**Flywheel magneto stator with timing pickup and harness: replacement part**

**Who and why**
- Owners and workshops repairing single-cylinder motorcycles and ATVs without a battery. The fixed half of the magneto powers the lamps, charges the capacitor ignition (CDI) and times the spark.
- 20,000 a year.

**It must fit**
- Flywheel: 12 alternating ferrite poles, 5 mm thick, 20 mm long, 0.33 T hot, on a 106.6 mm bore. Its floor is 28 mm in front of the mounting face, its open edge 3 mm behind.
- Case: 43 mm spigot; three M6 bolts on a 54 mm circle, spaced 110°, 125°, 125°, on 12 mm bosses; 18 mm free behind the mounting face.
- Pickup: two M5 pan-head screws, 32 mm apart, on 9 mm bosses. The flywheel's timing strip passes 7.5 mm from the line of the screws.
- Cable exit: 14 x 14 mm U-notch in a 4 mm wall, closed by the cover.
- Vehicle: four-way plug (20 mm shroud, 2.8 x 0.5 mm tabs at 6 mm pitch) for ignition and timing; 3.96 mm bullets for lamps and regulator; M6 frame earth.

**Targets**
- Lighting: 100 W at 12 to 14 V, 5,000 rpm, single phase, one side earthed.
- Ignition supply: at least 90 V peak at 500 rpm, at most 400 Ω at 20 °C.
- Timing: at least 0.8 V at 500 rpm, 90 to 140 Ω at 20 °C.
- A lamp fault must not stop the engine.
- Mass: at most 0.8 kg.
- Harness reaches 300 mm beyond the case.

**Duty**
- Oil mist at 130 °C, windings to 180 °C, case wall 100 °C.
- Vibration 10 g; 10 N pull on the harness at the stator.
- Pull-out: 40 N per plug contact, 15 N per bullet.

**Open**
- Construction, materials, processes and suppliers.

The designer's answer:

**1. What the flywheel gives**

Twelve poles make six cycles a turn: 500 Hz at 5,000 rpm and 50 Hz at 500 rpm. I set the core at 105 mm, which leaves a 0.8 mm running gap. The gap field is about 0.33 x 5 / 5.8 = 0.28 T. A pole shoe 16.4 mm wide on a 13 mm stack then collects 0.28 x 213 mm² = 60 µWb.

**2. Twelve teeth, split seven and five**

Six large teeth would be easier to wind, but at 60° they would all face the same magnetic polarity, and the flux would have no way back. With twelve, each tooth returns through its neighbours, and neighbouring coils are wound in opposite directions so that their voltages add.

Ignition gets five teeth of 1,100 turns: 5,500 x 60 µWb x 314 /s = 104 V peak at 500 rpm. Four teeth would give 83 V, under the 90 V asked. The 0.15 mm wire comes to about 300 Ω; 0.125 mm wire would reach 430 Ω and miss the limit. Both ends go to the plug, separate from the lighting winding, so a lamp fault leaves the ignition running.

Lighting gets seven teeth of 40 turns, 280 in series, in 1.0 mm wire. Open-circuit voltage is 280 x 60 µWb x 3,142 /s = 53 V peak, or 37 V rms, at 5,000 rpm. Under load the coils' own field limits the current, to an estimated 8.9 A. Half the turns would pass more current, but would reach 12 V only near 3,200 rpm instead of 1,600.

**3. A short stack**

A 20 mm stack would match the magnets, but adds 7 mm x 3,400 mm² of steel, about 0.18 kg, and takes the product to nearly 0.9 kg. It would mainly raise voltage, and lighting already has 37 V open circuit for its 12 to 14 V. I keep 26 sheets of 0.5 mm M400-50A. The 5 mm tooth carries 60 µWb / 65 mm² = 0.92 T, with room for stray flux.

A 1 mm mild steel plate closes each end. Its twelve tips are bent away from the stack and back the insulation, so the turns cannot slide outward. Five flush rivets hold the core.

**4. Insulation that is also the winding former**

Fused epoxy powder is the obvious coat, but it thins over sheared edges and cannot form a pocket. I mould PPS-GF40 over the riveted core, nominally 0.8 mm thick, with half-round ends under the wire. It leaves bare:
- the pole faces, where plastic would use up the gap;
- 15 mm round each bolt on both faces, so that no plastic is clamped, which would creep;
- the ring inside 65 mm, apart from the splice's pocket, for the earth joints.

Coated tips are 19 mm wide, with 7.7 mm between them for the winding needle. Four layers, an even number, bring both ends of each lighting coil back to the root; the last has about half the turns, at twice the pitch.

**5. Getting the harness out behind the flywheel**

The pole tips stand 7 mm behind the mounting face, so a clip flat on the ring would run the 6.4 mm sleeve into them. The clip's loop therefore stands on a leg, centred 11.5 mm above the rear plate. The sleeve passes 1.3 mm behind the tips and the clip ends at 15.5 mm. A rivet holds it, and a peg in the rear plate stops it turning.

For packing, the harness is coiled and tucked between two tips. The fitter must lift it out before the flywheel goes on.

**6. Pickup**

A samarium-cobalt disc, 6 x 3 mm, drives a 4 mm steel pole pin. A flat 1.5 mm steel bracket returns the flux and carries the screw ears. Neodymium would be at risk in the moulding heat. The pole ends 6.8 mm from the screw line, for a 0.7 mm gap; one ear is slotted and moves the pole about 0.3 mm each way. The coil is 850 turns of 0.06 mm wire: 850 x 21.7 mm = 18.4 m, about 112 Ω.

**7. Connections**

- Ring terminals are 0.8 mm brass. One earths the lighting winding under a mounting bolt and is also soldered to the core; the other goes to the frame.
- Plug pins are 0.5 mm brass. A lance and two stops trap a web of the PBT-GF30 housing.
- Bullet sockets are 0.25 mm phosphor bronze under TPE covers.
- The nitrile grommet has a 14.4 mm waist for the 14 mm notch, and 1.8 mm holes for 2 mm leads.

**Making, at 20,000 a year**

- *Laminations (520,000), end plates, clip, bracket and terminals:* press dies. Bends have inside radii that the strip can take, and each piece keeps one strip thickness.
- *Rivets, pole pin, solder posts:* cold headed, with small upsets.
- *Insulation:* overmoulded; a sprung pad takes up the stack's height tolerance.
- *Bobbin, plug housing, covers:* injection moulded with draft. The pickup body is moulded round its inner parts.
- *Grommet:* compression moulded, with slides for the groove.
- *Coils:* wound on the teeth, the pickup's on its bobbin.
- *Bought:* wire, magnet, glass tape, splice, sleeves, solder, potting.

**Assembly**

1. Stack plates and laminations; set four rivets.
2. Mould the insulation, trim off its flash and test it.
3. Wind the source coils, solder on their leads and wrap them, then wind the lighting coils, reversing at each tooth.
4. Fit and solder the ring terminal; crimp, sleeve and pot the splice in its pocket on the rear rim.
5. Rivet on the clip; solder the earth lead to its tag and the rear plate. Varnish and bake.
6. Build the pickup: posts, coil, pin, magnet, bracket, leads, then the body.
7. Thread leads through sleeves, grommet and tubes; close the clip.
8. Thread the bullet covers onto their leads; crimp terminals; fit the housing and pull the covers over the sockets. Test resistance, insulation and output.

**Check against the brief**

| Target | Verdict |
|---|---|
| 100 W, 12 to 14 V | To be tested on the flywheel. With 44 turns a tooth I estimate 97 W at 12.0 V, too little. Current rises nearly as turns fall, so 40 turns give about 97 x 44/40 = 107 W. They cost low-speed voltage: 12 V comes near 1,600 rpm instead of 1,500. |
| Ignition 90 V, 400 Ω | Resistance met: about 300 Ω (5,500 turns x 57 mm x 0.98 Ω/m). Voltage to be tested: 104 V calculated, open circuit. |
| Timing 90 to 140 Ω | Met: 112 Ω |
| Timing 0.8 V | To be tested; estimate just over 1 V |
| Lamp fault | Met: separate windings |
| Mass 0.8 kg | Met: about 0.7 kg |
| Room 28 mm front, 18 mm behind | Met: about 25 mm at the braided sleeve over the front; 15.5 mm at the clip |
| Engine and vehicle interfaces | Met in nominal size: 6.4 mm holes on 54 mm, pickup ears at 32 mm, 14.4 mm grommet waist, 2.8 x 0.5 mm tabs at 6 mm, sockets for 3.96 mm bullets, 6.4 mm earth eye. The spigot's fit isn't shown: it and the bore are both 43 mm, so the bore's tolerance must be set from the engine's. |
| 300 mm reach | Met: over 340 mm at the shortest end, the earth |
| 10 N harness pull | Not yet met. The worst pull, inward and away from the ring, acts 12.1 mm from the leg's root: 10 x 12.1 / 0.92 mm³ = 132 MPa, and DC01 yields from 140, a thin margin that the bend uses up: its 1 mm inside radius raises the peak about 1.3 times, to 170 MPa. The leg needs thicker or stronger strip before release. The sleeve's slip is also open. |
| Plug contact 40 N | To be tested: estimate 68 N with the pin at the worst side of its slot (0.57 mm² of PBT-GF30 at 120 MPa), less when hot. Nylon is less brittle, but in ordinary air it falls to about 45 MPa, or 26 N. The brass lance may bend first: 40 N acts about 0.6 mm from the middle of its root and makes some 370 MPa there, about where half-hard brass yields. Unless the test clears it, it must be wider or of harder strip. |
| Bullet 15 N | To be tested; estimate 20 N |
| Heat | Not yet met: the grommet must change. The rest is to be tested. The ignition leads' ends lie under the cloth, against windings that may reach 180 °C, where leads rated 150 °C would be 30 °C short. All five stator leads are PTFE-insulated, good for 200 °C, and still 2 mm thick; they cost more and slip more easily in the clip. Lighting copper loses 8.9² x 0.38 = 30 W cold and about 49 W at 180 °C, and the lighting leads carry up to 8.9 A in 130 °C mist. The grommet's inner face meets that mist too, and nitrile lasts only to about 100 °C: it must change to HNBR or FKM. |
| 10 g vibration | To be tested |

Other weak spots: the moulding tool shuts on sheared pole faces with a 0.05 mm step, so some flash must be expected, and trimmed off before winding. Single leads at the source coil's exit and behind the pickup bend tighter than three times their diameter; their routes must be eased, or the lead maker asked for a limit.

Open points: release waits for the lighting coils' output on the flywheel, and for the other tests and changes named above.

design.py (build123d, millimetres) builds the pieces and their assembly, and ends with product, the parts list, where each made piece names the folder of its shop programs. Its other words: bodies: what moves as one, the first standing still; joins: how the copies of a body hold; flexible: thin and springy; cables: drawn only; order: each copy with the way it comes from, and how far; stands: false if it is held, hung or bolted down; mounted: what a wall, door or bench holds; part_of: the larger machine; in_place: wound, tied or threaded where it sits; yearly: how many are made in a year; spec: the ratings, loads, sizes and flows of such a product. Part 1 of 2:

FILE: design.py
import math
from functools import cache

from build123d import *


# Core: axis z, the stack centred on z = 0, the holes symmetric about the tooth on +x
TEETH, CORE_D, RING_D, BORE_D = 12, 105, 68, 43
TOOTH_ANGLE = 360 / TEETH
SHANK_W, SHOE_W, SHOE_T, ROOT_FILLET = 5, 16.4, 1.9, 0.8
SHEETS, SHEET_T, PLATE_T = 26, 0.5, 1
STACK = SHEETS * SHEET_T
FACE = STACK / 2 + PLATE_T
BOLT_D, BOLT_R, BOLT_ANGLES = 6.4, 27, (55, 180, -55)  # for M6 bolts; uneven, so that the stator fits one way only
DOWEL_D, DOWEL_R, DOWEL_ANGLES = 4.8, 28, (127, -127)
RIVET_D, RIVET_HOLE, RIVET_HEAD, SINK_D = 2.5, 2.6, 3.6, 3.8
RIVET_ANGLES, CLIP_ANGLE = (-30, -90, 150, 90), -150  # on the bolt circle; the one at 90 lies under the solder
TAB_W, TAB_X, TAB_H, TAB_R = 4.4, 51.6, 7, 1  # the end plates' bent tips
BEND_X = TAB_X - PLATE_T - TAB_R
SKIN, DRAFT = 0.8, 0.6
LIP_D, TIP_D, TIP_W, TIP_T, TIP_H = 65, 104.9, 19, 2.7, 14.5
SEAT_D = 15  # bare steel round each bolt: for the engine's 12 mm boss behind, and an M6 flange head or washer in front
FORMER_R, FORMER_X, ROOT_R = SHANK_W / 2 + SKIN, RING_D / 2 + SKIN / 2, RING_D / 2 + SKIN
LEAN_OUT = STACK / 2 * math.tan(math.radians(DRAFT))

# Windings, along the tooth on +x
LIGHT_TEETH, SOURCE_TEETH = range(2, 9), range(1, -4, -1)
WIRE_D, ENAMEL, WIRE_PITCH, LAYER_STEP, COIL_X = 1, 0.025, 1.2, 1.1, 35.45
LAYER_RUNS = (23, 23, 23, 11)  # two runs make a turn: 280 turns in series, 0.4 ohm, about 9 A at 12 V and 5000 rpm
SOURCE_X = 35  # 1100 turns of 0.15 wire a coil: in series 300 ohm, and over 100 V peak at 500 rpm
CLOTH_T, LAP_RISE, VARNISH = 0.5, 0.3, 0.1
WRAP_ROWS = ((34.3, 8.2), (35.1, 7.6), (37, 6.9), (39.5, 6.5), (42, 6.6), (44.5, 6.2), (47, 6.3), (49.2, 5.9))  # (x, inside radius)

# Lead clip on the rear face, its rivet at the origin, clear of the nearest boss. A peg in the rear plate keeps it from turning,
# its finger squeezes the sleeved leads from 6.4 to 6, and the earth lead is pinched and soldered in its tag
CLIP_T, CLIP_W, CLIP_FINGER, CLIP_X, CLIP_R, CLIP_CURL = 1, 8, (-8, -2.5), 3.5, 3, 300
FINGER_TURN, LEG_R, LOOP_Z = 20, 1, 11.5  # the finger is turned outward and stands on a leg, so that the sleeve leaves it level above the coils
LOOP_X = CLIP_X + LEG_R + CLIP_T + CLIP_R
CLIP_TAG, TAG_X, TAG_R, TAG_LEG, TAG_SOLDER = (3, 5.5), -3, 0.6, 0.8, (4.6, 4, 3.6)
PEG_AT, PEG_D, PEG_H, PEG_HOLE = (-1, -5.2), 2, 0.6, 2.2

# Pocket on the insulation's rear rim, in which the lighting splice is potted
SPLICE_AT, CRADLE_L, CRADLE_W, CRADLE_WALL = (29, -92), 14, 5.6, 1

# Terminals, fold by fold: (strip thickness, floor's width, bends as (angle, inside radius, straight run), from x, to x)
EYE_CRIMP, THROAT_L = (1.3, [(180, 0.2, 0.6)]), 2
SOCKET_CRIMP = (0.8, [(90, 0.3, 0.2), (180, 0.2, 0.25)])  # the wings roll over and down into the strands
EYE_D, EYE_T, EYE_TAPER, EYE_NECK_X, EYE_NECK_W = 11, 0.8, 32, 7.5, 3.6  # ring terminal for an M6 bolt
EYE_BARREL = (EYE_T, *EYE_CRIMP, 8.8, 13.8)
SOLDER_X, SOLDER_W, SOLDER_H = (8.6, 18), 5.2, 2.5
PIN_T, BLADE_W, BLADE_L, BLADE_NOSE, BLADE_BEVEL = 0.5, 2.8, 7.5, (1, 0.5), 0.12  # flat tab 2.8 x 0.5 to DIN 46244, for the 2.8 (110) series
PIN_W, PIN_NECK_W, STOP_X, STOP_W = 3.6, 1.2, (19.6, 21), 4.7
PIN_BARREL = (PIN_T, *EYE_CRIMP, 22.5, 26)  # closed on its lead to the same room as the ring terminal's
LANCE_X, LANCE_W, LANCE_L, LANCE_RISE, LANCE_SLIT = 8.8, 1.8, 9, 3.3, 0.4
SOCKET_T, SOCKET_FLOOR, SOCKET_R, SOCKET_SIDE = 0.25, 1.6, 1.35, 1.1
SOCKET_TUBE = (SOCKET_T, SOCKET_FLOOR, [(90, SOCKET_R, SOCKET_SIDE), (90, SOCKET_R, 0.7)], 0, 8)  # springs 0.16 open on a 3.96 mm bullet (JIS D 5403)
SOCKET_TROUGH = (SOCKET_T, SOCKET_FLOOR, [(90, SOCKET_R, 0.1)], 0, 9)
SOCKET_BARREL = (SOCKET_T, *SOCKET_CRIMP, SOCKET_TROUGH[-1] + THROAT_L, 14)
DIMPLE_X, DIMPLE_D, DIMPLE_H = 1.5, 0.6, 0.2
SPLICE_D, SPLICE_BORE, SPLICE_L, SHRINK_D, SHRINK_L = 3.9, 2.3, 8, 4.7, 11  # the splice before it is crimped

# Pickup: x through the ears' holes, the pole toward +y, the bracket centred on z = 0
EAR_PITCH, EAR_R, EAR_HOLE, EAR_SLOT, EAR_SLOPE, BRACKET_T = 32, 6, 5.4, 6.2, 9, 1.5  # for M5 pan-head screws (ISO 7045) on 9 mm bosses; the slot sets the gap
JAW_X, JAW_Y, LEG_X, YOKE_Y = 7.4, -0.6, (9.5, 12.6), -12.4  # the bracket inside the body
BODY_W, BODY_Y, BODY_H, BODY_CORNER, BODY_BEVEL = 22, (-13.5, 0.5), 6.2, 2.8, 2
NOSE_W, NOSE_Y, NOSE_H = 17, 6, 4.8
HEEL_W, HEEL_Y, HEEL_H = 28, (-13.5, -6), 2
POLE_D, POLE_TIP, POLE_BEVEL, POLE_HEAD = 4, 6.8, 0.3, (5.6, 1.2)
MAGNET_D, MAGNET_L = 6, 3
BOBBIN_Y, BOBBIN_W, BOBBIN_H, BOBBIN_D, CHEEKS = (-5.6, 4.8), (14, 11), 4, 5.9, (2.7, 0.9)  # rear and front cheek
CUP_W, CUP_Y, CUP_BORE, SLOT_GRIP, SLOT_RELIEF = 10, -11.8, 6.2, 0.04, 0.2  # the bobbin's cup holds the magnet, and its slot is pushed onto the bracket's yoke
POLE_PLAY, POST_GRIP = 0.16, 0.01  # the posts' knurl bites 0.2 more
PICKUP_COIL_D = 7.9  # 850 turns of 0.06 wire, taped over with their ends: 112 ohm, over 1 V at 500 rpm
POST_D, POST_L, POST_IN, POST_X, POST_COLLAR = 1.1, 8.5, 2.8, 3.8, (2, 0.5)
BOSS_D, BOSS_END, LAP = 4.8, 13, 2  # the leads are soldered along the posts' ends and moulded in
POCKET_X, POCKET_Y, POCKET_TOP = (6.4, 8.6), (-9, -1.5), 3.2  # cored from behind; the cores nest the bobbin's rear cheek during the shot
MAGNET_Y = BOBBIN_Y[0] - POLE_HEAD[1] - MAGNET_L
POST_Y, BOBBIN_L = BOBBIN_Y[0] + CHEEKS[0] / 2, BOBBIN_Y[1] - BOBBIN_Y[0]

# Plug: the mouth on z = 0, the leads toward -z; the mating half latches behind the shroud
SHROUD_D, SHROUD_L, NECK_D, NECK_L, BLOCK_W, PLUG_L = 20, 7, 18.6, 10.5, 13.4, 30
MOUTH_W, MOUTH_DEPTH, KEY_W, PIN_PITCH, PIN_DEPTH = 12.6, 9, 2.2, 6, 3.5
WELL_D, WELL_Z, SLOT, LANCE_WAY = 4.2, 11, (3.8, 0.7), (2.3, 3)  # the slot guides the pin
WEB_Z, CHAMBER, FUNNEL_L = (21.5, 23), (5, 4.2), 1.5  # each pin's lance and stops hold the web between them

# Bullet cover: (radius, z) from the mouth, outside and inside; a lip closes in front of the socket, and the skirt grips the bullet's sleeve
COVER_OUT = ((3.4, 0), (3.45, 2), (3.65, 2), (3.7, 4), (3.9, 4), (3.95, 6), (4.1, 6), (4.2, 16), (2, 21))
COVER_IN = ((0.9, 21), (1, 19.8), (2, 18.6), (2.15, 4.4), (1.9, 4.2), (1.9, 3.6), (2.5, 3.2), (2.6, 0))
SOCKET_DEPTH = 4.5

# Grommet for a 14 x 14 U-notch in a 4 mm case wall, which runs at about 100 C; the cover presses its flat down by 0.4.
# With the leads it displaces 9% of its section, into the groove's side play and out at its faces
GROMMET_D, GROMMET_WAIST, GROMMET_L, GROMMET_GROOVE, LEAD_PITCH, LEAD_HOLE = 19, 14.4, 9, 4.5, 3.4, 1.8

# coiled, it is tucked through a slot. For fitting it lifts out between the tips, 7.7 apart, and runs off behind them, clear of the flywheel
LEAD_D, BRAID_D, SLOT_BRAID_D, THIN_BRAID_D = 2, 11, 6.4, 4.6  # leads of 0.75 mm2: the stator's five PTFE-insulated, for 200 C beside the windings, the pickup's two for oil at 150 C
TUBE, BOOT, TUBE_WALL = (7.6, 11.6), (10.4, 14.6), 0.5  # oval, (wide, high)
HARNESS = ((-22.5, -8, 17.5), (-21.5, -22, 20), (-14, -28.5, 17), (-1, -30.5, 12), (17, -30.5, 8), (30.5, -26, 7.5), (39.5, -13, 7), (42, 10, 6.5),
           (39, 33, 7), (26, 51, 9.5), (5.5, 57, 7), (-17, 52, 5.8), (-32, 32, 5.8), (-36, 0, 5.8), (-28, -28, 6.3), (-11, -42.5, 7), (9, -46, 7), (29.5, -41, 7),
           (47, -28, 8), (54.5, -9, 9.5), (56.5, 13, 13), (53, 33, 17), (44, 41, 20), (35, 34, 20.5), (33.5, 21, 19))
TUCK_START, TUCK = 6.5, ((-40, -11, -18), (-51, -9, -5.5), (-46.5, -11, 7.5), (-43.5, -12.5, 13.5))  # control points on the stator: the sleeve turns from the clip into the slot on R20, over 3 x its size
BRAID_RUN, GROMMET_AT, TUBE_RUN, BOOT_FROM = (12, 144), 158, (170, 390), 377  # lengths along it

LEAN, AXIS_Z, CLOCKING, EYE_TURN = 12, 53.9, 43.5, 163.5

ENAMEL_FINISH = "#96391f paint"
X_MIN = (Align.MIN, Align.CENTER)


def polar(r, angle, z=0):
    return Vector(r * math.cos(math.radians(angle)), r * math.sin(math.radians(angle)), z)


def at(place, *point):
    return (place * Pos(*point)).position


def core_holes(side=1):
    """(diameter, centre) of the holes in the ring; side -1 is the rear plate's pattern, seen from the rear."""
    peg = [(PEG_HOLE, (Rot(Z=-CLIP_ANGLE) * Pos(BOLT_R) * Pos(*PEG_AT)).position)] if side < 0 else []
    return [(BORE_D, Vector()), *((BOLT_D, polar(BOLT_R, a)) for a in BOLT_ANGLES), *((DOWEL_D, polar(DOWEL_R, a)) for a in DOWEL_ANGLES),
            *((RIVET_HOLE, polar(BOLT_R, side * a)) for a in (*RIVET_ANGLES, CLIP_ANGLE)), *peg]


def toothed_ring(tooth, side=1):
    with BuildSketch() as ring:
        Circle(RING_D / 2)
        with PolarLocations(0, TEETH):
            add(tooth)
        fillet([v for v in ring.vertices() if abs(Vector(v).length - RING_D / 2) < 0.01 and abs(v.Y) > 0.01], ROOT_FILLET)
        for d, centre in core_holes(side):
            with Locations(centre):
                Circle(d / 2, mode=Mode.SUBTRACT)
    return ring.sketch


@cache
def make_lamination(thickness=SHEET_T):
    with BuildSketch() as tooth:
        Circle(CORE_D / 2)
        Circle(CORE_D / 2 - SHOE_T, mode=Mode.SUBTRACT)
        Rectangle(CORE_D, SHOE_W, align=X_MIN, mode=Mode.INTERSECT)
        Rectangle(CORE_D / 2 - SHOE_T / 2, SHANK_W, align=X_MIN)
        fillet([v for v in tooth.vertices() if RING_D / 2 < Vector(v).length < (CORE_D - SHOE_T) / 2], SHEET_T)
    with BuildPart() as sheet:
        extrude(toothed_ring(tooth.sketch), thickness)
    return sheet.part


@cache
def make_end_plate(side=1):
    with BuildSketch() as shank:
        Rectangle(BEND_X, TAB_W, align=X_MIN)
    with BuildPart() as tab:
        with BuildSketch(Plane.XZ):
            with BuildLine():
                bend = JernArc((BEND_X, PLATE_T / 2), (1, 0), TAB_R + PLATE_T / 2, 90)
                Line(bend @ 1, (TAB_X - PLATE_T / 2, TAB_H))
            trace(line_width=PLATE_T)
        extrude(amount=TAB_W / 2, both=True)
        fillet(tab.edges().filter_by(Axis.X).group_by(Axis.Z)[-1], PLATE_T / 2)
    sink = (SINK_D - RIVET_HOLE) / 2
    with BuildPart() as plate:
        extrude(toothed_ring(shank.sketch, side), PLATE_T, dir=(0, 0, 1))
        with PolarLocations(0, TEETH):
            add(tab.part)
        with Locations([polar(BOLT_R, side * a, PLATE_T - sink / 2) for a in (*RIVET_ANGLES, CLIP_ANGLE)]):
            Cone(RIVET_HOLE / 2, SINK_D / 2, sink, mode=Mode.SUBTRACT)
    return plate.part


def turned(profile):
    """A solid about z from its (radius, z) outline."""
    with BuildPart() as solid:
        with BuildSketch(Plane.XZ):
            Polygon(*profile, align=None)
        revolve(axis=Axis.Z)
    return solid.part


def sleeve(outside, inside, start, end):
    return turned([(inside / 2, start), (outside / 2, start), (outside / 2, end), (inside / 2, end)])


def rivet_head():
    """(radius, depth) from the middle of a flush head down to the shank."""
    return [(0, 0), (RIVET_HEAD / 2, 0), (RIVET_HEAD / 2, (SINK_D - RIVET_HEAD) / 2), (RIVET_D / 2, (SINK_D - RIVET_D) / 2)]


def make_rivet(grip=2 * FACE):
    return turned([*((r, -z) for r, z in rivet_head()), *((r, z - grip) for r, z in reversed(rivet_head()))])


FRONT, REAR = Pos(Z=STACK / 2), Rot(X=180) * Pos(Z=STACK / 2)
CRADLE = Rot(Z=SPLICE_AT[1]) * Pos(SPLICE_AT[0], 0, -FACE) * Rot(X=180)
IN_CRADLE = Pos(Z=SKIN + CRADLE_W / 2) * Rot(X=-90)


@cache
def core_steel():
    """The stack and its end plates as one solid; the cracks under the bent tips take no resin."""
    with BuildPart() as steel:
        add([Pos(Z=-STACK / 2) * make_lamination(STACK), FRONT * make_end_plate(1), REAR * make_end_plate(-1)])
        with PolarLocations(BEND_X, TEETH):
            Box(TAB_X - BEND_X, TAB_W, STACK + 1.5 * PLATE_T, align=(*X_MIN, Align.CENTER))
    return steel.part


def seats():
    """The room over the bare steel round each bolt on the front face."""
    with BuildPart() as room:
        with BuildSketch(Plane.XY.offset(FACE)):
            with Locations([polar(BOLT_R, a) for a in BOLT_ANGLES]):
                Circle(SEAT_D / 2)
        extrude(amount=TIP_H - FACE, taper=-DRAFT)
    return room.part


def cradle_room():
    with BuildPart() as room:
        with BuildSketch(Plane.XZ):
            with Locations((0, SKIN)):
                Trapezoid(CRADLE_W, CRADLE_W, 90 + DRAFT, align=(Align.CENTER, Align.MIN))
        extrude(amount=CRADLE_L / 2, both=True)
    return room.part


@cache
def make_insulation():
    tip_r = (TIP_D - TIP_T) / 2
    half = math.degrees(math.asin((TIP_W - TIP_T) / 2 / tip_r))
    with BuildPart() as tooth:
        with BuildSketch():
            with BuildLine(mode=Mode.PRIVATE) as arc:
                CenterArc((0, 0), tip_r, -half, 2 * half)
            SlotArc(arc.edge(), TIP_T)
        extrude(amount=TIP_H, taper=DRAFT)
        chamfer(tooth.edges().group_by(Axis.Z)[-1], SKIN / 2)
        with BuildSketch(Plane.YZ.offset(FORMER_X)):
            Trapezoid(2 * (FORMER_R + LEAN_OUT), STACK / 2, 90 - DRAFT, align=(Align.CENTER, Align.MIN))
            with Locations((0, STACK / 2)):
                Circle(FORMER_R)
        extrude(amount=tip_r - FORMER_X)
    with BuildPart() as coat:
        with BuildSketch(Plane.XZ) as rim:
            Polygon((LIP_D / 2, 0), (ROOT_R + LEAN_OUT, 0), (ROOT_R + LEAN_OUT - (FACE + SKIN) * math.tan(math.radians(DRAFT)), FACE + SKIN), (LIP_D / 2, FACE + SKIN), align=None)
            chamfer(rim.vertices().group_by(Axis.Y)[-1].sort_by(Axis.X)[-1], SKIN / 2)
        revolve(axis=Axis.Z)
        with PolarLocations(0, TEETH):
            add(tooth.part)
        add(seats(), mode=Mode.SUBTRACT)
        mirror(about=Plane.XY)
        with BuildSketch(CRADLE):
            Rectangle(CRADLE_W + 2 * CRADLE_WALL, CRADLE_L)
        extrude(amount=SKIN + CRADLE_W, taper=DRAFT)
        add([CRADLE * cradle_room(), core_steel()], mode=Mode.SUBTRACT)
    return coat.part


def make_potting():
    with BuildPart() as resin:
        add(cradle_room())
        add(IN_CRADLE * sleeve(SHRINK_D + 0.04, 0, -SHRINK_L / 2, SHRINK_L / 2), mode=Mode.SUBTRACT)
        add(IN_CRADLE * sleeve(SPLICE_D, 0, 0, CRADLE_L), mode=Mode.SUBTRACT)
    return resin.part


def coil_runs(hand):
    """Where the wire's straight runs lie beside the tooth, in the order of winding."""
    first, runs = FORMER_R + LEAN_OUT + ENAMEL + WIRE_D / 2, []
    for layer, count in enumerate(LAYER_RUNS):
        for k in range(count):
            step = LAYER_RUNS[0] - 1 - k * (LAYER_RUNS[0] // count) if layer % 2 else k  # the short last layer is spread, to end at the root
            runs.append((COIL_X + step * WIRE_PITCH / 2, -hand * (-1) ** len(runs) * (first + layer * LAYER_STEP)))
    return runs


def make_lighting_coil(hand):
    runs, z = coil_runs(hand), STACK / 2
    with BuildPart() as coil:
        with BuildLine():
            for here, there in zip(runs, runs[1:]):
                Line((*here, z), (*here, -z))
                z = -z
                TangentArc((*here, z), (*there, z), tangent=(0, 0, z))
            Line((*runs[-1], z), (*runs[-1], -z))
        with BuildSketch(Plane((*runs[0], STACK / 2))):
            Circle(WIRE_D / 2 + ENAMEL)
        sweep(clean=False)
    return coil.part


def round_tooth(section):
    """A section (x, radius) carried once round the tooth."""
    with BuildPart() as ring:
        extrude(section, STACK / 2, dir=(0, 0, 1))
        revolve(section.moved(Pos(Z=STACK / 2)), Axis((0, 0, STACK / 2), (1, 0, 0)), 90)
        mirror(about=Plane.XZ)
        mirror(about=Plane.XY)
    return ring.part


def make_source_coil():
    with BuildSketch() as section:
        with BuildLine():
            cloth = wrap_line(-VARNISH)
            Polyline(cloth @ 0, *((x, FORMER_R + LEAN_OUT) for x, _ in (WRAP_ROWS[0], WRAP_ROWS[-1])), cloth @ 1)
        make_face()
        split(bisect_by=Plane.YZ.offset(SOURCE_X))
    return round_tooth(section.face())


def wrap_line(out=0):
    return Spline([(x, r + out) for x, r in WRAP_ROWS])


def make_cloth_wrap():
    laps = [(x, r + CLOTH_T) for x, r in WRAP_ROWS[1::2]]
    with BuildSketch() as section:
        with BuildLine():
            inside = wrap_line()
            Polyline(inside @ 0, inside @ 0 + (0, CLOTH_T), laps[0])
            for start, end in zip(laps, laps[1:]):
                SagittaArc(start, end, LAP_RISE)
            Line(laps[-1], inside @ 1)
        make_face()
    return round_tooth(section.face())


FINGER = Rot(Z=-FINGER_TURN)


def clip_foot():
    half, tag = CLIP_W / 2, CLIP_TAG[0] - CLIP_T
    root, relief = (tuple(at(FINGER, CLIP_X, y))[:2] for y in (CLIP_FINGER[0], CLIP_FINGER[1] + CLIP_T))
    back = root[1] + (root[0] + half) * math.tan(math.radians(FINGER_TURN))
    with BuildPart() as foot:
        with BuildSketch() as outline:
            Polygon((-half, back), root, relief, (half, relief[1]),
                    (half, CLIP_TAG[1]), (TAG_X, CLIP_TAG[1]), (TAG_X, tag), (-half, tag), align=None)
            fillet([v for v in outline.vertices() if abs(v.X) == half], 0.8)
        extrude(amount=CLIP_T)
    return foot.part


@cache
def make_lead_clip():
    with BuildPart() as clip:
        add(clip_foot())
        with BuildSketch(FINGER * Plane.XZ.offset(-CLIP_FINGER[1]).location):
            with BuildLine():
                heel = JernArc((CLIP_X, CLIP_T / 2), (1, 0), LEG_R + CLIP_T / 2, 90)
                leg = Line(heel @ 1, ((heel @ 1).X, LOOP_Z))
                JernArc(leg @ 1, leg % 1, CLIP_R + CLIP_T / 2, -CLIP_CURL)
            trace(line_width=CLIP_T)
        extrude(amount=CLIP_FINGER[1] - CLIP_FINGER[0], dir=at(FINGER, 0, -1))
        with BuildSketch(Plane.XZ.offset(-CLIP_TAG[1])):
            with BuildLine():
                hem = JernArc((TAG_X, CLIP_T / 2), (-1, 0), TAG_R + CLIP_T / 2, -180)
                PolarLine(hem @ 1, TAG_LEG, 0)
            trace(line_width=CLIP_T)
        extrude(amount=CLIP_TAG[1] - CLIP_TAG[0], dir=(0, -1, 0))
        with Locations((*PEG_AT, -PEG_H / 2)):
            Cylinder(PEG_D / 2, PEG_H)
        with Locations((*PEG_AT, CLIP_T - PEG_H / 2)):
            Cylinder(PEG_D / 2, PEG_H, mode=Mode.SUBTRACT)
        with Locations((0, 0, CLIP_T)):
            CounterSinkHole(RIVET_HOLE / 2, SINK_D / 2, counter_sink_angle=90)
    return clip.part


def fold_section(t, floor, bends, x):
    """Half the section of a folded strip."""
    with BuildSketch(Plane.YZ.offset(x)) as section:
        with BuildLine():
            run = Line((0, t / 2), (floor / 2, t / 2))
            for angle, radius, straight in bends:
                arc = JernArc(run @ 1, run % 1, radius + t / 2, angle)
                run = PolarLine(arc @ 1, straight, direction=arc % 1)
        trace(line_width=t)
    return section.sketch


def folded(t, floor, bends, start, end):
    """A length of strip, folded alike on both sides of its floor."""
    with BuildPart() as strip:
        extrude(fold_section(t, floor, bends, start), end - start, dir=(1, 0, 0))
        mirror(about=Plane.XZ)
    return strip.part

def ring_eye():
    tangent, half = polar(EYE_D / 2, 90 - EYE_TAPER), EYE_NECK_W / 2
    with BuildPart() as eye:
        with BuildSketch() as outline:
            Circle(EYE_D / 2)
            Polygon((tangent.X, -tangent.Y), (EYE_NECK_X, -half), (EYE_NECK_X, half), (tangent.X, tangent.Y), align=None)
            Rectangle(EYE_BARREL[-2], EYE_NECK_W, align=X_MIN)
            fillet([v for v in outline.vertices() if abs(v.X - EYE_NECK_X) < 0.01], 2)
            Circle(BOLT_D / 2, mode=Mode.SUBTRACT)
        extrude(amount=EYE_T)
    return eye.part

@cache
def make_ring_terminal():
    _, floor, _, start, _ = EYE_BARREL
    with BuildPart() as terminal:
        with BuildSketch():
            Polygon((start, -EYE_NECK_W / 2), (start + THROAT_L, -floor / 2), (start + THROAT_L, floor / 2), (start, EYE_NECK_W / 2), align=None)
        extrude(amount=EYE_T)
        add([ring_eye(), folded(*EYE_BARREL)])
    return terminal.part


def solder_bead(place, length, width, height, over):
    with BuildPart() as bead:
        with BuildSketch(place):
            SlotOverall(length, width)
        extrude(amount=height)
        fillet(bead.edges().group_by(Axis.Z)[-1], 0.39 * width)
        add(over, mode=Mode.SUBTRACT)
    return bead.part


def make_solder():
    return solder_bead(Pos(sum(SOLDER_X) / 2), SOLDER_X[1] - SOLDER_X[0], SOLDER_W, SOLDER_H, make_ring_terminal())


def make_earth_solder():
    return solder_bead(Pos(TAG_X, sum(CLIP_TAG) / 2) * Rot(Z=90), *TAG_SOLDER, make_lead_clip())


def pin_flat():
    (nose, taper), start = BLADE_NOSE, PIN_BARREL[-2]
    edge = [(0, BLADE_W / 2 - taper), (nose, BLADE_W / 2), (BLADE_L, BLADE_W / 2), (BLADE_L + nose, PIN_W / 2), (STOP_X[0], PIN_W / 2),
            *((x, STOP_W / 2) for x in STOP_X), (start - PIN_T, PIN_NECK_W / 2), (start, PIN_NECK_W / 2)]
    with BuildPart() as flat:
        with BuildSketch():
            Polygon(*((x, -y) for x, y in edge), *reversed(edge), align=None)
        extrude(amount=PIN_T)
    return flat.part


def make_plug_pin(barrel=PIN_BARREL):
    with BuildPart() as pin:
        add([pin_flat(), folded(*barrel)])
        with BuildSketch(Plane.XZ):
            Polygon((0, 0), (BLADE_NOSE[0], 0), (0, BLADE_BEVEL), align=None)
            Polygon((0, PIN_T), (0, PIN_T - BLADE_BEVEL), (BLADE_NOSE[0], PIN_T), align=None)
        extrude(amount=BLADE_W, both=True, mode=Mode.SUBTRACT)
        with Locations((LANCE_X - LANCE_SLIT, 0, PIN_T)):
            Box(LANCE_L + 2 * LANCE_SLIT, LANCE_W + 2 * LANCE_SLIT, PIN_T, align=(*X_MIN, Align.MAX), mode=Mode.SUBTRACT)
            Box(LANCE_SLIT, LANCE_W, PIN_T, align=(*X_MIN, Align.MAX))
        with Locations((LANCE_X, 0, PIN_T)):
            Box(LANCE_L, LANCE_W, PIN_T, rotation=(0, LANCE_RISE, 0), align=(*X_MIN, Align.MAX))
    return pin.part


def socket_contact():
    with BuildPart() as contact:
        add([folded(*SOCKET_TROUGH), folded(*SOCKET_TUBE)])
        for z, mode in ((SOCKET_T, Mode.ADD), (0, Mode.SUBTRACT)):
            with Locations((DIMPLE_X, 0, z + DIMPLE_H / 2)):
                Cone(DIMPLE_D / 2 + DIMPLE_H, DIMPLE_D / 2, DIMPLE_H, mode=mode)
    return contact.part


def make_bullet_socket():
    t, floor, [(_, radius, _), _], start, _ = SOCKET_BARREL
    with BuildPart() as socket:
        loft([fold_section(*SOCKET_TROUGH[:3], start - THROAT_L), fold_section(t, floor, [(90, radius, 0.02)], start)])
        mirror(about=Plane.XZ)
        add([socket_contact(), folded(*SOCKET_BARREL)])
    return socket.part


def make_bullet_cover():
    return turned([*COVER_OUT, *COVER_IN])


def make_splice():
    return sleeve(SPLICE_D, SPLICE_BORE, -SPLICE_L / 2, SPLICE_L / 2)


def make_splice_sleeve():
    return sleeve(SHRINK_D, SPLICE_D, -SHRINK_L / 2, SHRINK_L / 2)


@cache
def make_pickup_bracket():
    tangent = polar(EAR_R, 90 + EAR_SLOPE) + (EAR_PITCH / 2, 0)
    jaw_y = tangent.Y - (tangent.X - JAW_X) * math.tan(math.radians(EAR_SLOPE))
    with BuildPart() as bracket:
        with BuildSketch() as outline:
            with BuildLine():
                Polyline((0, YOKE_Y), (LEG_X[1], YOKE_Y), (LEG_X[1], -EAR_R), (EAR_PITCH / 2, -EAR_R))
                TangentArc((EAR_PITCH / 2, -EAR_R), tangent, tangent=(1, 0))
                Polyline(tangent, (JAW_X, jaw_y), (JAW_X, JAW_Y), (LEG_X[0], JAW_Y), (LEG_X[0], MAGNET_Y), (0, MAGNET_Y))
                mirror(about=Plane.YZ)
            make_face()
            fillet([v for v in outline.vertices() if 1 < abs(v.X) <= LEG_X[1]], BRACKET_T / 2)
            with Locations((EAR_PITCH / 2, 0)):
                Circle(EAR_HOLE / 2, mode=Mode.SUBTRACT)
            with Locations((-EAR_PITCH / 2, 0)):
                SlotOverall(EAR_SLOT, EAR_HOLE, rotation=90, mode=Mode.SUBTRACT)
        extrude(amount=BRACKET_T / 2, both=True)
    return bracket.part


def pole_profile():
    (d, h), length = POLE_HEAD, POLE_TIP - BOBBIN_Y[0]
    return [(0, -h), (d / 2, -h), (d / 2, 0), (POLE_D / 2, 0), (POLE_D / 2, length - POLE_BEVEL), (POLE_D / 2 - POLE_BEVEL, length), (0, length)]


def make_pole_pin():
    return turned(pole_profile())


def make_magnet():
    return sleeve(MAGNET_D, 0, 0, MAGNET_L)


def post_profile():
    d, h = POST_COLLAR
    return [(0, POST_IN - POST_L), (POST_D / 2, POST_IN - POST_L), (POST_D / 2, -h), (d / 2, -h), (d / 2, 0), (POST_D / 2, 0), (POST_D / 2, POST_IN), (0, POST_IN)]


def make_solder_post():
    return turned(post_profile())


def drafted(width, y, height, corner=0, bevel=0, edge=0, draft=DRAFT):
    """A block from y[0] to y[1] that tapers both ways from z = 0."""
    with BuildPart() as block:
        with BuildSketch():
            with Locations((0, sum(y) / 2)):
                RectangleRounded(width, y[1] - y[0], corner) if corner else Rectangle(width, y[1] - y[0])
        extrude(amount=height, taper=draft)
        if bevel:
            chamfer(block.edges().group_by(Axis.Z)[-1], bevel)
        if edge:
            fillet([e for e in block.edges() if e.bounding_box().min.Z > 0.1 and e.bounding_box().size.Z < 0.1], edge)
        mirror(about=Plane.XY)
    return block.part


ALONG_Y = Rot(X=-90)
POLE, MAGNET = Pos(Y=BOBBIN_Y[0]) * ALONG_Y, Pos(Y=MAGNET_Y) * ALONG_Y
POSTS = [Pos(x, POST_Y, -BOBBIN_H) for x in (-POST_X, POST_X)]
LEAD_ENDS = (BOBBIN_H - BOSS_END, POST_IN - POST_L + LAP)


def spool():
    with BuildPart() as solid:
        add(drafted(CUP_W, (CUP_Y, POST_Y), BOBBIN_H))
        add(drafted(BOBBIN_W[0], (BOBBIN_Y[0], BOBBIN_Y[0] + CHEEKS[0]), BOBBIN_H))
        add(drafted(BOBBIN_W[1], (BOBBIN_Y[1] - CHEEKS[1], BOBBIN_Y[1]), BOBBIN_H))
        with BuildSketch(Plane.XZ.offset(-BOBBIN_Y[1])):
            Circle(BOBBIN_D / 2)
        extrude(amount=BOBBIN_L)
        add(MAGNET * sleeve(CUP_BORE, 0, CUP_Y - MAGNET_Y, 0), mode=Mode.SUBTRACT)
    return solid.part


def make_bobbin():
    with BuildPart() as bobbin:
        add(spool())
        with BuildSketch(Plane.XZ.offset(-BOBBIN_Y[1])):
            Circle((POLE_D + POLE_PLAY) / 2)
        extrude(amount=BOBBIN_L, taper=-DRAFT, mode=Mode.SUBTRACT)
        with BuildSketch(Plane.XZ.offset(-BOBBIN_Y[0])):
            Circle(CUP_BORE / 2)
        extrude(amount=BOBBIN_Y[0] - CUP_Y, taper=-DRAFT, mode=Mode.SUBTRACT)
        with BuildSketch(Plane.XZ.offset(-MAGNET_Y - SLOT_RELIEF)):
            Rectangle(BOBBIN_W[0], BRACKET_T - SLOT_GRIP)
        extrude(amount=BOBBIN_L, mode=Mode.SUBTRACT)
        with Locations([post * Rot(X=180) for post in POSTS]):
            Hole((POST_D - POST_GRIP) / 2, POST_IN + 0.2)
    return bobbin.part


def make_pickup_coil():
    return sleeve(PICKUP_COIL_D, BOBBIN_D, CHEEKS[0], BOBBIN_L - CHEEKS[1])


@cache
def pickup_insert():
    """All that the pickup's body is moulded round, as one solid: pole pin and magnet are shut in between bobbin and yoke."""
    with BuildPart() as insert:
        add([spool(), make_pickup_bracket(), POLE * make_pole_pin(), MAGNET * make_magnet(), *(post * make_solder_post() for post in POSTS)])
        add(POLE * sleeve(PICKUP_COIL_D, 0, CHEEKS[0] / 2, BOBBIN_L - CHEEKS[1] / 2))
        add([post * sleeve(LEAD_D, 0, *LEAD_ENDS) for post in POSTS])
    return insert.part


def pockets():
    with BuildPart() as cores:
        with BuildSketch(Plane.XY.offset(-BODY_H)):
            with Locations([(side * sum(POCKET_X) / 2, sum(POCKET_Y) / 2) for side in (-1, 1)]):
                RectangleRounded(POCKET_X[1] - POCKET_X[0], POCKET_Y[1] - POCKET_Y[0], 0.6)
        extrude(amount=BODY_H + POCKET_TOP, taper=1)
    return cores.part


@cache
def make_pickup_body():
    with BuildPart() as body:
        add(drafted(BODY_W, BODY_Y, BODY_H, corner=BODY_CORNER, bevel=BODY_BEVEL, edge=0.8, draft=2))
        add(drafted(NOSE_W, (BODY_Y[1] - 4, NOSE_Y), NOSE_H, corner=1.2, edge=0.6, draft=2))
        add(drafted(HEEL_W, HEEL_Y, HEEL_H, corner=1, edge=0.5, draft=2))
        with BuildSketch(*POSTS):
            Circle(BOSS_D / 2)
        extrude(amount=BOBBIN_H - BOSS_END, taper=2)
        add(pockets(), mode=Mode.SUBTRACT)
        add(pickup_insert(), mode=Mode.SUBTRACT)
    return body.part


def chamber():
    """The room for a pin's crimp; it ends in a funnel that leads the blade into its slot."""
    with BuildPart() as room:
        for z, height in ((PLUG_L, CHAMBER[1]), (WEB_Z[1] + FUNNEL_L, CHAMBER[1]), (WEB_Z[1], SLOT[1])):
            lean = 2 * (PLUG_L - z) * math.tan(math.radians(DRAFT))
            with BuildSketch(Plane.XY.offset(-z)):
                Rectangle(CHAMBER[0] - lean, max(height - lean, SLOT[1]))
        loft(ruled=True)
    return room.part


def make_plug_housing():
    with BuildPart() as plug:
        with BuildSketch(Plane.XY.offset(-SHROUD_L)):
            Circle(SHROUD_D / 2)
        extrude(amount=SHROUD_L, taper=1)
        fillet(plug.edges().sort_by(Axis.Z)[-1], 0.4)
        with BuildSketch(Plane.XY.offset(-SHROUD_L)):
            Circle(NECK_D / 2)
        extrude(amount=SHROUD_L - NECK_L, taper=1)
        with BuildSketch(Plane.XY.offset(-NECK_L)):
            RectangleRounded(BLOCK_W, BLOCK_W, 1)
            with GridLocations(BLOCK_W, 0, 2, 1):
                Rectangle(1, 1, rotation=45, mode=Mode.SUBTRACT)
        extrude(amount=NECK_L - PLUG_L, taper=DRAFT)
        with BuildSketch():
            RectangleRounded(MOUTH_W, MOUTH_W, 1)
            with Locations((MOUTH_W / 2, 0)):
                Rectangle(KEY_W, KEY_W, rotation=45, mode=Mode.SUBTRACT)
        extrude(amount=-MOUTH_DEPTH, taper=1, mode=Mode.SUBTRACT)
        with BuildSketch(Plane.XY.offset(-MOUTH_DEPTH)):
            with GridLocations(PIN_PITCH, PIN_PITCH, 2, 2):
                Circle(WELL_D / 2)
        extrude(amount=MOUTH_DEPTH - WELL_Z, taper=1, mode=Mode.SUBTRACT)
        for size in (SLOT, LANCE_WAY):
            with BuildSketch(Plane.XY.offset(-WEB_Z[0])):
                with GridLocations(PIN_PITCH, PIN_PITCH, 2, 2):
                    Rectangle(*size)
            extrude(amount=WEB_Z[0] - WELL_Z, taper=-DRAFT, mode=Mode.SUBTRACT)
        with BuildSketch(Plane.XY.offset(-WEB_Z[0])):
            with GridLocations(PIN_PITCH, PIN_PITCH, 2, 2):
                Rectangle(*SLOT)
        extrude(amount=WEB_Z[0] - WEB_Z[1], mode=Mode.SUBTRACT)
        with GridLocations(PIN_PITCH, PIN_PITCH, 2, 2):
            add(chamber(), mode=Mode.SUBTRACT)
    return plug.part


def lead_places(pitch):
    return [Vector(), *(polar(pitch, 60 * k + 30) for k in range(6))]


def make_grommet():
    with BuildPart() as grommet:
        with BuildSketch():
            SlotCenterPoint((GROMMET_D / 2, 0), (0, 0), GROMMET_D)
        extrude(amount=GROMMET_L / 2, both=True)
        fillet(grommet.edges().filter_by(Axis.Z, reverse=True), 1)
        with BuildSketch():
            Circle(2 * GROMMET_D)
            SlotCenterPoint((GROMMET_D / 2, 0), (0, 0), GROMMET_WAIST, mode=Mode.SUBTRACT)
        extrude(amount=GROMMET_GROOVE / 2, both=True, mode=Mode.SUBTRACT)
        split(bisect_by=Plane.YZ.offset(GROMMET_WAIST / 2), keep=Keep.BOTTOM)
        with Locations(lead_places(LEAD_PITCH)):
            Cylinder(LEAD_HOLE / 2, GROMMET_L, mode=Mode.SUBTRACT)
    return grommet.part


@cache
def harness():
    with BuildLine() as line:
        Spline(*HARNESS)
    return line.edge()


@cache
def tuck():
    with BuildLine() as line:
        Bezier(*(at(CLIP * FINGER, LOOP_X, CLIP_FINGER[1] + y, LOOP_Z) for y in (0, TUCK_START)), *(at(STATOR, p) for p in TUCK))
    return line.edge()


def across(length, line=harness):
    """The upright plane across the harness, or across its tuck, so far along it."""
    way = line() % (length / line().length)
    return Plane(line() @ (length / line().length), x_dir=Vector(0, 0, 1).cross(way), z_dir=way)


def make_tube(size, start, end):
    path = harness().trim(start / harness().length, end / harness().length)
    with BuildPart() as tube:
        with BuildSketch(across(start)):
            Ellipse(size[0] / 2, size[1] / 2)
            Ellipse(size[0] / 2 - TUBE_WALL, size[1] / 2 - TUBE_WALL, mode=Mode.SUBTRACT)
        sweep(path=path)
    return tube.part


VIEW = Pos(Z=AXIS_Z) * Rot(X=90 - LEAN)
STATOR = VIEW * Rot(Z=CLOCKING)
EYE = STATOR * Pos(polar(BOLT_R, BOLT_ANGLES[0], FACE)) * Rot(Z=EYE_TURN)
CLIP = STATOR * Rot(Z=CLIP_ANGLE) * Pos(BOLT_R, 0, -FACE) * Rot(X=180)
SPLICE = STATOR * CRADLE * IN_CRADLE
PICKUP = VIEW * Pos(-4.2, -3.8, -24) * Rot(Z=-42)
PLUG = Plane((4, -58.5, 23.5), x_dir=(5, -2.6, -1.8), z_dir=(-4, -7, -1)).location
PINS = [PLUG * Pos(x * PIN_PITCH / 2, (y * PIN_PITCH - PIN_T) / 2, -PIN_DEPTH) * Plane((0, 0, 0), (0, 0, -1), (0, 1, 0)).location for x in (-1, 1) for y in (1, -1)]
COVERS = [Plane((30.5, -36, 15.5), z_dir=(4, 4, 1)).location, Plane((9, -29, 13.5), z_dir=(10, 0.5, 2)).location]
SOCKETS = [cover * Pos(-SOCKET_T - SOCKET_R - SOCKET_SIDE / 2, 0, SOCKET_DEPTH) * Plane((0, 0, 0), (0, 0, 1), (1, 0, 0)).location for cover in COVERS]
EARTH_EYE = Plane((44.5, -5, 19), x_dir=(-1, 4, -1), z_dir=(1, 0, -1)).location
GROMMET = across(GROMMET_AT).location


def on_core(*points):
    """Points given as (radius, angle, z) on the stator."""
    return [at(STATOR, polar(*p)) for p in points]


def on_tooth(k, *point):
    return at(STATOR * Rot(Z=k * TOOTH_ANGLE), *point)


def cable(d, finish, points):
    points = [Vector(p) for p in points]
    near = [points[0], *points, points[-1]]
    ways = [((b - p).normalized() if b != p else Vector()) + ((p - a).normalized() if a != p else Vector()) for a, p, b in zip(near, points, near[2:])]
    return {"d": d, "finish": finish, "through": [["frame", list(p), list(way.normalized())] for p, way in zip(points, ways)]}


def wire_in(k):
    """From over the rim into the first turn of lighting coil k; neighbours are wound opposite ways."""
    x, y = coil_runs((-1) ** k)[0]
    return [on_tooth(k, FORMER_X, 1.15 * y, FACE + 1.5), on_tooth(k, x, y, FACE), on_tooth(k, x, y, STACK / 2)]


def wire_out(k):
    x, y = coil_runs((-1) ** k)[-1]
    return [on_tooth(k, x, y, STACK / 2), on_tooth(k, x - 1, y, FACE + 0.5), on_tooth(k, ROOT_R, y, FACE + 1.2)]


def link(k):
    """From lighting coil k to the next: across the slot, and across the root of whichever is left-handed."""
    slot = on_core((COIL_X, (k + 0.5) * TOOTH_ANGLE, FACE + 0.5))
    root = [on_tooth(k + 1 - k % 2, FORMER_X, y, z) for y, z in ((-4, 9.4), (0, 10.3), (3, 9.8))]
    return [*wire_out(k), *(root + slot if k % 2 else slot + root), *wire_in(k + 1)]


def in_harness(k, start=2 * BRAID_RUN[0]):
    """The way of lead k through braid, grommet and tubes."""
    fanned = [at(GROMMET, lead_places(LEAD_PITCH)[k] + (0, 0, z)) for z in (-GROMMET_L / 2, GROMMET_L / 2)]
    before, after = range(start, BRAID_RUN[1] + 1, 6), [*range(TUBE_RUN[0], int(harness().length) - 4, 8), harness().length]
    return [*(across(s).from_local_coords(lead_places(LEAD_D)[k]) for s in before), *fanned, *(across(s).from_local_coords(lead_places(LEAD_D)[k]) for s in after)]


def in_clip(k=None):
    """The way of lead k of five, or of their sleeve, through the clip and the slot into the thick braid."""
    aside = Vector() if k is None else polar(LEAD_D / 2 / math.sin(math.pi / 5), 72 * k + 54)
    entry = across(0, tuck).from_local_coords(aside + (0, 0, CLIP_FINGER[0] - CLIP_FINGER[1] - CLIP_T))
    return [entry, *(across(n * tuck().length / 8, tuck).from_local_coords(aside) for n in range(9))]


def into(place, barrel_sizes):
    """The last stretch of a lead, into a terminal's crimp."""
    t, *_, end = barrel_sizes
    return [at(place, x, 0, t + LEAD_D / 4) for x in (end + 2, end - 2.5)]

def wiring():
    enamel, braid, green, pale = ENAMEL_FINISH, "#1c1c1e fabric", "#1d8f6e plastic", "#bcd9cc plastic"
    first_turn = [on_tooth(LIGHT_TEETH[0], *(Rot(X=-a) * Pos(*coil_runs(1)[0])).position + (0, 0, STACK / 2)) for a in (0, 45, 90, 135)]
    tail = on_core((34.4, 67, 9.2), (32.6, 73, 9), (30.8, 87, 8.4), (29.8, 93, 8.4), (27.6, 95, 8.6))
    blue = on_core((35.4, 34, 10.8), (33.2, 35.5, 10.2), (33.2, 40.5, 10), (35.6, 43.5, 9), (38, 44.4, 6.5))
    thin = on_core((37.4, 44.4, 7.5), (42, 44, 0), (45.5, 41, -12), (46.5, 29, -15.5), (47, 17, -8), (46.5, 13, 8), (46.5, 0, 15.5), (46.5, -12, 10),
                   (47, -17, -6), (46, -30, -15.5), (43.5, -45, -16.5), (43.5, -60, -16.5), (46.5, -76, -16.5), (47, -88, -17), (42, -103, -18), (38, -116, -19), (36, -123, -19.5))
    from_pickup = [(8, 37.5, 34), (20, 38, 26), (29, 40, 17)]
    posts = [[at(PICKUP * post, 0, 0, z) for z in (LEAD_ENDS[1], LEAD_ENDS[0], LEAD_ENDS[0] - 2)] for post in POSTS]
    earth = [at(CLIP, TAG_X, sum(CLIP_TAG) / 2, CLIP_T + TAG_R), at(CLIP, TAG_X, 0, CLIP_T + LEAD_D / 2), *on_core((25.5, -119, -11), (29.5, -115, -14.5), (32, -120, -18.5))]
    splice = [at(SPLICE, 0, 0, z) for z in (0, SHRINK_L / 2)]
    bullets = [[at(cover, 0, 0, COVER_OUT[-1][1] - 1), into(socket, SOCKET_BARREL)[-1]] for cover, socket in zip(COVERS, SOCKETS)]
    source_end = lambda k, side: on_tooth(k, SOURCE_X, side * FORMER_R, -FACE - 2)
    return [
        # Lighting: ring terminal, seven coils in series, splice, one bullet for the lamps and one for the regulator
        cable(WIRE_D, enamel, [*first_turn, *tail, at(EYE, SOLDER_X[1], 0, 1.5 * EYE_T), *into(EYE, EYE_BARREL)]),
        *(cable(WIRE_D, enamel, link(k)) for k in LIGHT_TEETH[:-1]),
        cable(WIRE_D, enamel, [*wire_out(LIGHT_TEETH[-1]), *on_core((35.6, -105, 5), (35.6, -105, -6), (33.6, -101, -10), (33.5, -91, -11), (34, -80, -11), (32.5, -74, -11)),
                               *(at(SPLICE, 0, 0, z) for z in (-CRADLE_L / 2, 0))]),
        cable(LEAD_D, "yellow plastic", [*splice, *on_core((34.5, -119, -16)), *in_clip(4), *in_harness(4),
                                         (38, 8, 15), (45, -6, 13), (44, -11.5, 13.5), (32.5, -26, 18.5), *bullets[1]]),
        cable(LEAD_D, "black plastic", [*splice, *on_core((30, -114, -12.5)), *in_clip(0), *in_harness(5), (43, 12, 15.5), (47.5, -1.5, 11.5), (47.5, -18, 19), *bullets[0]]),
        # Earth: from the clip's tag, which is soldered to the core, to the ring terminal on the frame
        cable(LEAD_D, green, [*earth, *in_clip(1), *in_harness(6), (40, 14.5, 13.5), *into(EARTH_EYE, EYE_BARREL)]),
        # Ignition: plug, five coils in series and wound opposite ways, plug; the leads are soldered on under the cloth
        cable(LEAD_D, "red plastic", [*blue, *thin[1:], *in_clip(3), *in_harness(0),
                                      (42.5, 11.5, 17.5), (48, 0, 16.5), (48, -10.5, 19), (43.5, -28.5, 23), (28, -27.5, 22.5), *into(PINS[3], PIN_BARREL)]),
        *(cable(0.5, enamel, [source_end(k, -1), *on_core((33.2, (k - 0.5) * TOOTH_ANGLE, -9)), source_end(k - 1, 1)]) for k in SOURCE_TEETH[:-1]),
        cable(LEAD_D, green, [source_end(SOURCE_TEETH[-1], -1), *on_core((34, -104, -16), (33, -117, -20.5)), *in_clip(2), *in_harness(1),
                              (46, 10.5, 15.5), (45, -2.5, 14.5), (38, -14.5, 14), (32, -24, 16.5), (22, -24.5, 24.5), *into(PINS[1], PIN_BARREL)]),
        # Timing: plug, post, pickup coil, post, plug; 70 of free lead lets the pickup reach the flywheel's rim beside the grommet
        cable(LEAD_D, "white plastic", [*posts[0], *from_pickup, *in_harness(2, BRAID_RUN[1]),
                                        (46, 10.5, 18), (49, 4.5, 15), (47, -12, 17), (37.5, -24.5, 23.5), (26, -29.5, 29.5), *into(PINS[2], PIN_BARREL)]),
        *(cable(0.2, enamel, [at(PICKUP, x, POST_Y + CHEEKS[0], -PICKUP_COIL_D / 2), at(PICKUP * post, 0, 0, -1)]) for x, post in zip((-0.5, 0.5), POSTS)),
        cable(LEAD_D, pale, [*posts[1], *(at(PICKUP, *p) for p in ((9, -9, -17), (15.4, -9, -15), (11, -2, -14))), *from_pickup, *in_harness(3, BRAID_RUN[1]),
                             (39, 11.5, 17.5), (47.5, 0, 19), (41.5, -12.5, 14), (32, -25.5, 20), (24, -26, 30.5), *into(PINS[0], PIN_BARREL)]),
        cable(2.8, "#6f74c8 plastic", blue),
        cable(THIN_BRAID_D, braid, thin),
        cable(SLOT_BRAID_D, braid, in_clip()),
        cable(BRAID_D, braid, [across(s).origin for s in range(BRAID_RUN[0], BRAID_RUN[1] + 1, 6)]),
        cable(6, "black plastic", from_pickup),
    ]


if __name__ == "__main__":
    lamination, rivet, terminal = make_lamination(), make_rivet(), make_ring_terminal()
    right, left, source_coil, wrap = make_lighting_coil(1), make_lighting_coil(-1), make_source_coil(), make_cloth_wrap()
    post, pin, socket, cover = make_solder_post(), make_plug_pin(), make_bullet_socket(), make_bullet_cover()
    assembly = Compound(children=[
        STATOR * REAR * make_end_plate(-1),  # Rear plate-1
        *[STATOR * Pos(Z=k * SHEET_T - STACK / 2) * lamination for k in range(SHEETS)],  # Lamination
        STATOR * FRONT * make_end_plate(1),  # Front plate-1
        *[STATOR * Pos(polar(BOLT_R, a, FACE)) * rivet for a in RIVET_ANGLES],  # Rivet
        STATOR * make_insulation(),  # Insulation-1
        *[STATOR * Rot(Z=k * TOOTH_ANGLE) * right for k in LIGHT_TEETH[::2]],  # Lighting coil right hand
        *[STATOR * Rot(Z=k * TOOTH_ANGLE) * left for k in LIGHT_TEETH[1::2]],  # Lighting coil left hand
        *[STATOR * Rot(Z=k * TOOTH_ANGLE) * source_coil for k in SOURCE_TEETH],  # Source coil
        *[STATOR * Rot(Z=k * TOOTH_ANGLE) * wrap for k in SOURCE_TEETH],  # Cloth wrap
        CLIP * make_lead_clip(),  # Lead clip-1
        STATOR * Pos(polar(BOLT_R, CLIP_ANGLE, FACE)) * make_rivet(2 * FACE + CLIP_T),  # Clip rivet-1
        *[place * terminal for place in (EYE, EARTH_EYE)],  # Ring terminal
        EYE * make_solder(),  # Solder-1
        CLIP * make_earth_solder(),  # Earth solder-1
        SPLICE * make_splice(),  # Splice-1
        SPLICE * make_splice_sleeve(),  # Splice sleeve-1
        STATOR * CRADLE * make_potting(),  # Potting-1
        PICKUP * make_pickup_bracket(),  # Pickup bracket-1
        PICKUP * make_bobbin(),  # Bobbin-1
        *[PICKUP * place * post for place in POSTS],  # Solder post
        PICKUP * POLE * make_pickup_coil(),  # Pickup coil-1
        PICKUP * POLE * make_pole_pin(),  # Pole pin-1
        PICKUP * MAGNET * make_magnet(),  # Magnet-1
        PICKUP * make_pickup_body(),  # Pickup body-1
        GROMMET * make_grommet(),  # Grommet-1
        make_tube(TUBE, *TUBE_RUN),  # Outer tube-1
        make_tube(BOOT, BOOT_FROM, harness().length),  # End tube-1
        PLUG * make_plug_housing(),  # Plug housing-1
        *[place * pin for place in PINS],  # Plug pin
        *[place * socket for place in SOCKETS],  # Bullet socket
        *[place * cover for place in COVERS],  # Bullet cover
    ])


def copies(name, count):
    return [f"{name}-{k + 1}" for k in range(count)]


def made(folder, material, finish, **more):
    return {"folder": folder, "material": material, "finish": finish, **more}


def put(names, place, way=1, travel=30):
    return {"put": names, "from": list(way * Plane(place).z_dir), "travel": travel}


LIGHTING_COILS = copies("Lighting coil right hand", len(LIGHT_TEETH[::2])) + copies("Lighting coil left hand", len(LIGHT_TEETH[1::2]))
SOURCE_COILS, WRAPS = copies("Source coil", len(SOURCE_TEETH)), copies("Cloth wrap", len(SOURCE_TEETH))

product = {
    "name": "Flywheel magneto stator, 100 W, with pickup and harness",
    "yearly": 20000,
    "part_of": "motorcycle engine",
    "stands": False,
    "mounted": ["Rear plate-1"],
    "pieces": {
        "Lamination": made("lamination", "electrical steel M400-50A", "steel"),  # the strip comes with its insulating film (EC-5) on both faces
        "Front plate": made("front_plate", "steel DC01", "steel"),
        "Rear plate": made("rear_plate", "steel DC01", "steel"),
        "Rivet": made("rivet", "cold-heading steel C10C", "blackened steel", set=True),
        "Clip rivet": made("clip_rivet", "cold-heading steel C10C", "blackened steel", set=True),
        "Insulation": made("insulation", "PPS-GF40", "#4c8a2c plastic"),  # good for 200 C
        "Lighting coil right hand": made("coil_right", "copper", ENAMEL_FINISH),
        "Lighting coil left hand": made("coil_left", "copper", ENAMEL_FINISH),
        "Source coil": {"bought": "enamelled copper wire 0.15 mm, class 200, 1100 turns wound in place", "material": "copper", "finish": "copper", "grams": 10},
        "Cloth wrap": {"bought": "glass cloth tape 10 x 0.18, class 200, wound in place and varnished", "material": "fabric", "finish": "#cfa95c fabric", "grams": 1},
        "Lead clip": made("lead_clip", "steel DC01", "tin"),
        "Ring terminal": made("ring_terminal", "brass C260", "brass", set=True),
        "Solder": {"bought": "solder Sn99Cu1", "material": "tin", "finish": "tin", "grams": 0.5},
        "Earth solder": {"bought": "solder Sn99Cu1", "material": "tin", "finish": "tin", "grams": 0.2},
        "Splice": {"bought": "parallel splice DIN 46341 A 2.5", "material": "copper", "finish": "tin", "grams": 0.5},
        "Splice sleeve": {"bought": "heat-shrink tube FKM 4.8/2.4, 200 C", "material": "rubber FKM", "finish": "black rubber", "grams": 0.1},
        "Potting": {"bought": "epoxy potting paste, class 200", "material": "epoxy", "finish": "#8a5a20 plastic", "grams": 0.4},
        "Pickup bracket": made("pickup_bracket", "steel DC01", "zinc steel"),
        "Bobbin": made("bobbin", "PBT-GF30", "white plastic"),
        "Solder post": made("solder_post", "brass C260", "tin"),
        "Pickup coil": {"bought": "enamelled copper wire 0.06 mm, class 200, 850 turns wound in place", "material": "copper", "finish": "copper", "grams": 0.5},
        "Pole pin": made("pole_pin", "cold-heading steel C10C", "zinc steel"),
        "Magnet": {"bought": "samarium-cobalt disc magnet Sm2Co17 6 x 3, axial, Br 1.05 T, 300 C", "material": "samarium-cobalt", "finish": "steel", "grams": 0.7},  # bears the moulding's and the engine's heat
        "Pickup body": made("pickup_body", "PBT-GF30", "#2e2e30 plastic"),
        "Grommet": made("grommet", "rubber NBR", "black rubber"),
        "Outer tube": {"bought": "soft PVC sleeving 9 x 0.5", "material": "PVC", "finish": "#26262a plastic", "flexible": True},
        "End tube": {"bought": "soft PVC sleeving 12 x 0.5", "material": "PVC", "finish": "#26262a plastic", "flexible": True},
        "Plug housing": made("plug_housing", "PBT-GF30", "#ebe5c8 plastic"),
        "Plug pin": made("plug_pin", "brass C260", "tin", set=True),
        "Bullet socket": made("bullet_socket", "phosphor bronze", "tin", set=True),
        "Bullet cover": made("bullet_cover", "TPE", "clear green plastic"),
    },
    "joins": [
        *([r, plate, "stake"] for r in copies("Rivet", len(RIVET_ANGLES)) for plate in ("Front plate-1", "Rear plate-1")),
        *(["Clip rivet-1", other, "stake"] for other in ("Front plate-1", "Lead clip-1")),
        *(["Insulation-1", steel, "overmould"] for steel in ("Front plate-1", "Rear plate-1")),  # it is moulded over the laminations between them too
        *([coil, "Insulation-1", "linked"] for coil in LIGHTING_COILS + SOURCE_COILS),
        *([wrap, coil, "glue"] for wrap, coil in zip(WRAPS, SOURCE_COILS)),
        ["Solder-1", "Ring terminal-1", "solder"], ["Solder-1", "Front plate-1", "solder"],
        ["Earth solder-1", "Lead clip-1", "solder"], ["Earth solder-1", "Rear plate-1", "solder"],
        ["Splice sleeve-1", "Splice-1", "press"],  # shrunk on by heat
        ["Potting-1", "Splice sleeve-1", "glue"], ["Potting-1", "Insulation-1", "glue"],
        *([p, "Bobbin-1", "press"] for p in copies("Solder post", 2)),
        ["Pickup bracket-1", "Bobbin-1", "press"], ["Pickup coil-1", "Bobbin-1", "linked"], ["Magnet-1", "Pole pin-1", "magnet"], ["Magnet-1", "Pickup bracket-1", "magnet"],
        *(["Pickup body-1", inner, "overmould"] for inner in ("Pickup bracket-1", "Bobbin-1", "Pickup coil-1", "Pole pin-1", "Magnet-1", *copies("Solder post", 2))),
        *([p, "Plug housing-1", "snap"] for p in copies("Plug pin", 4)),
        *([c, s, "press"] for c, s in zip(copies("Bullet cover", 2), copies("Bullet socket", 2))),
    ],
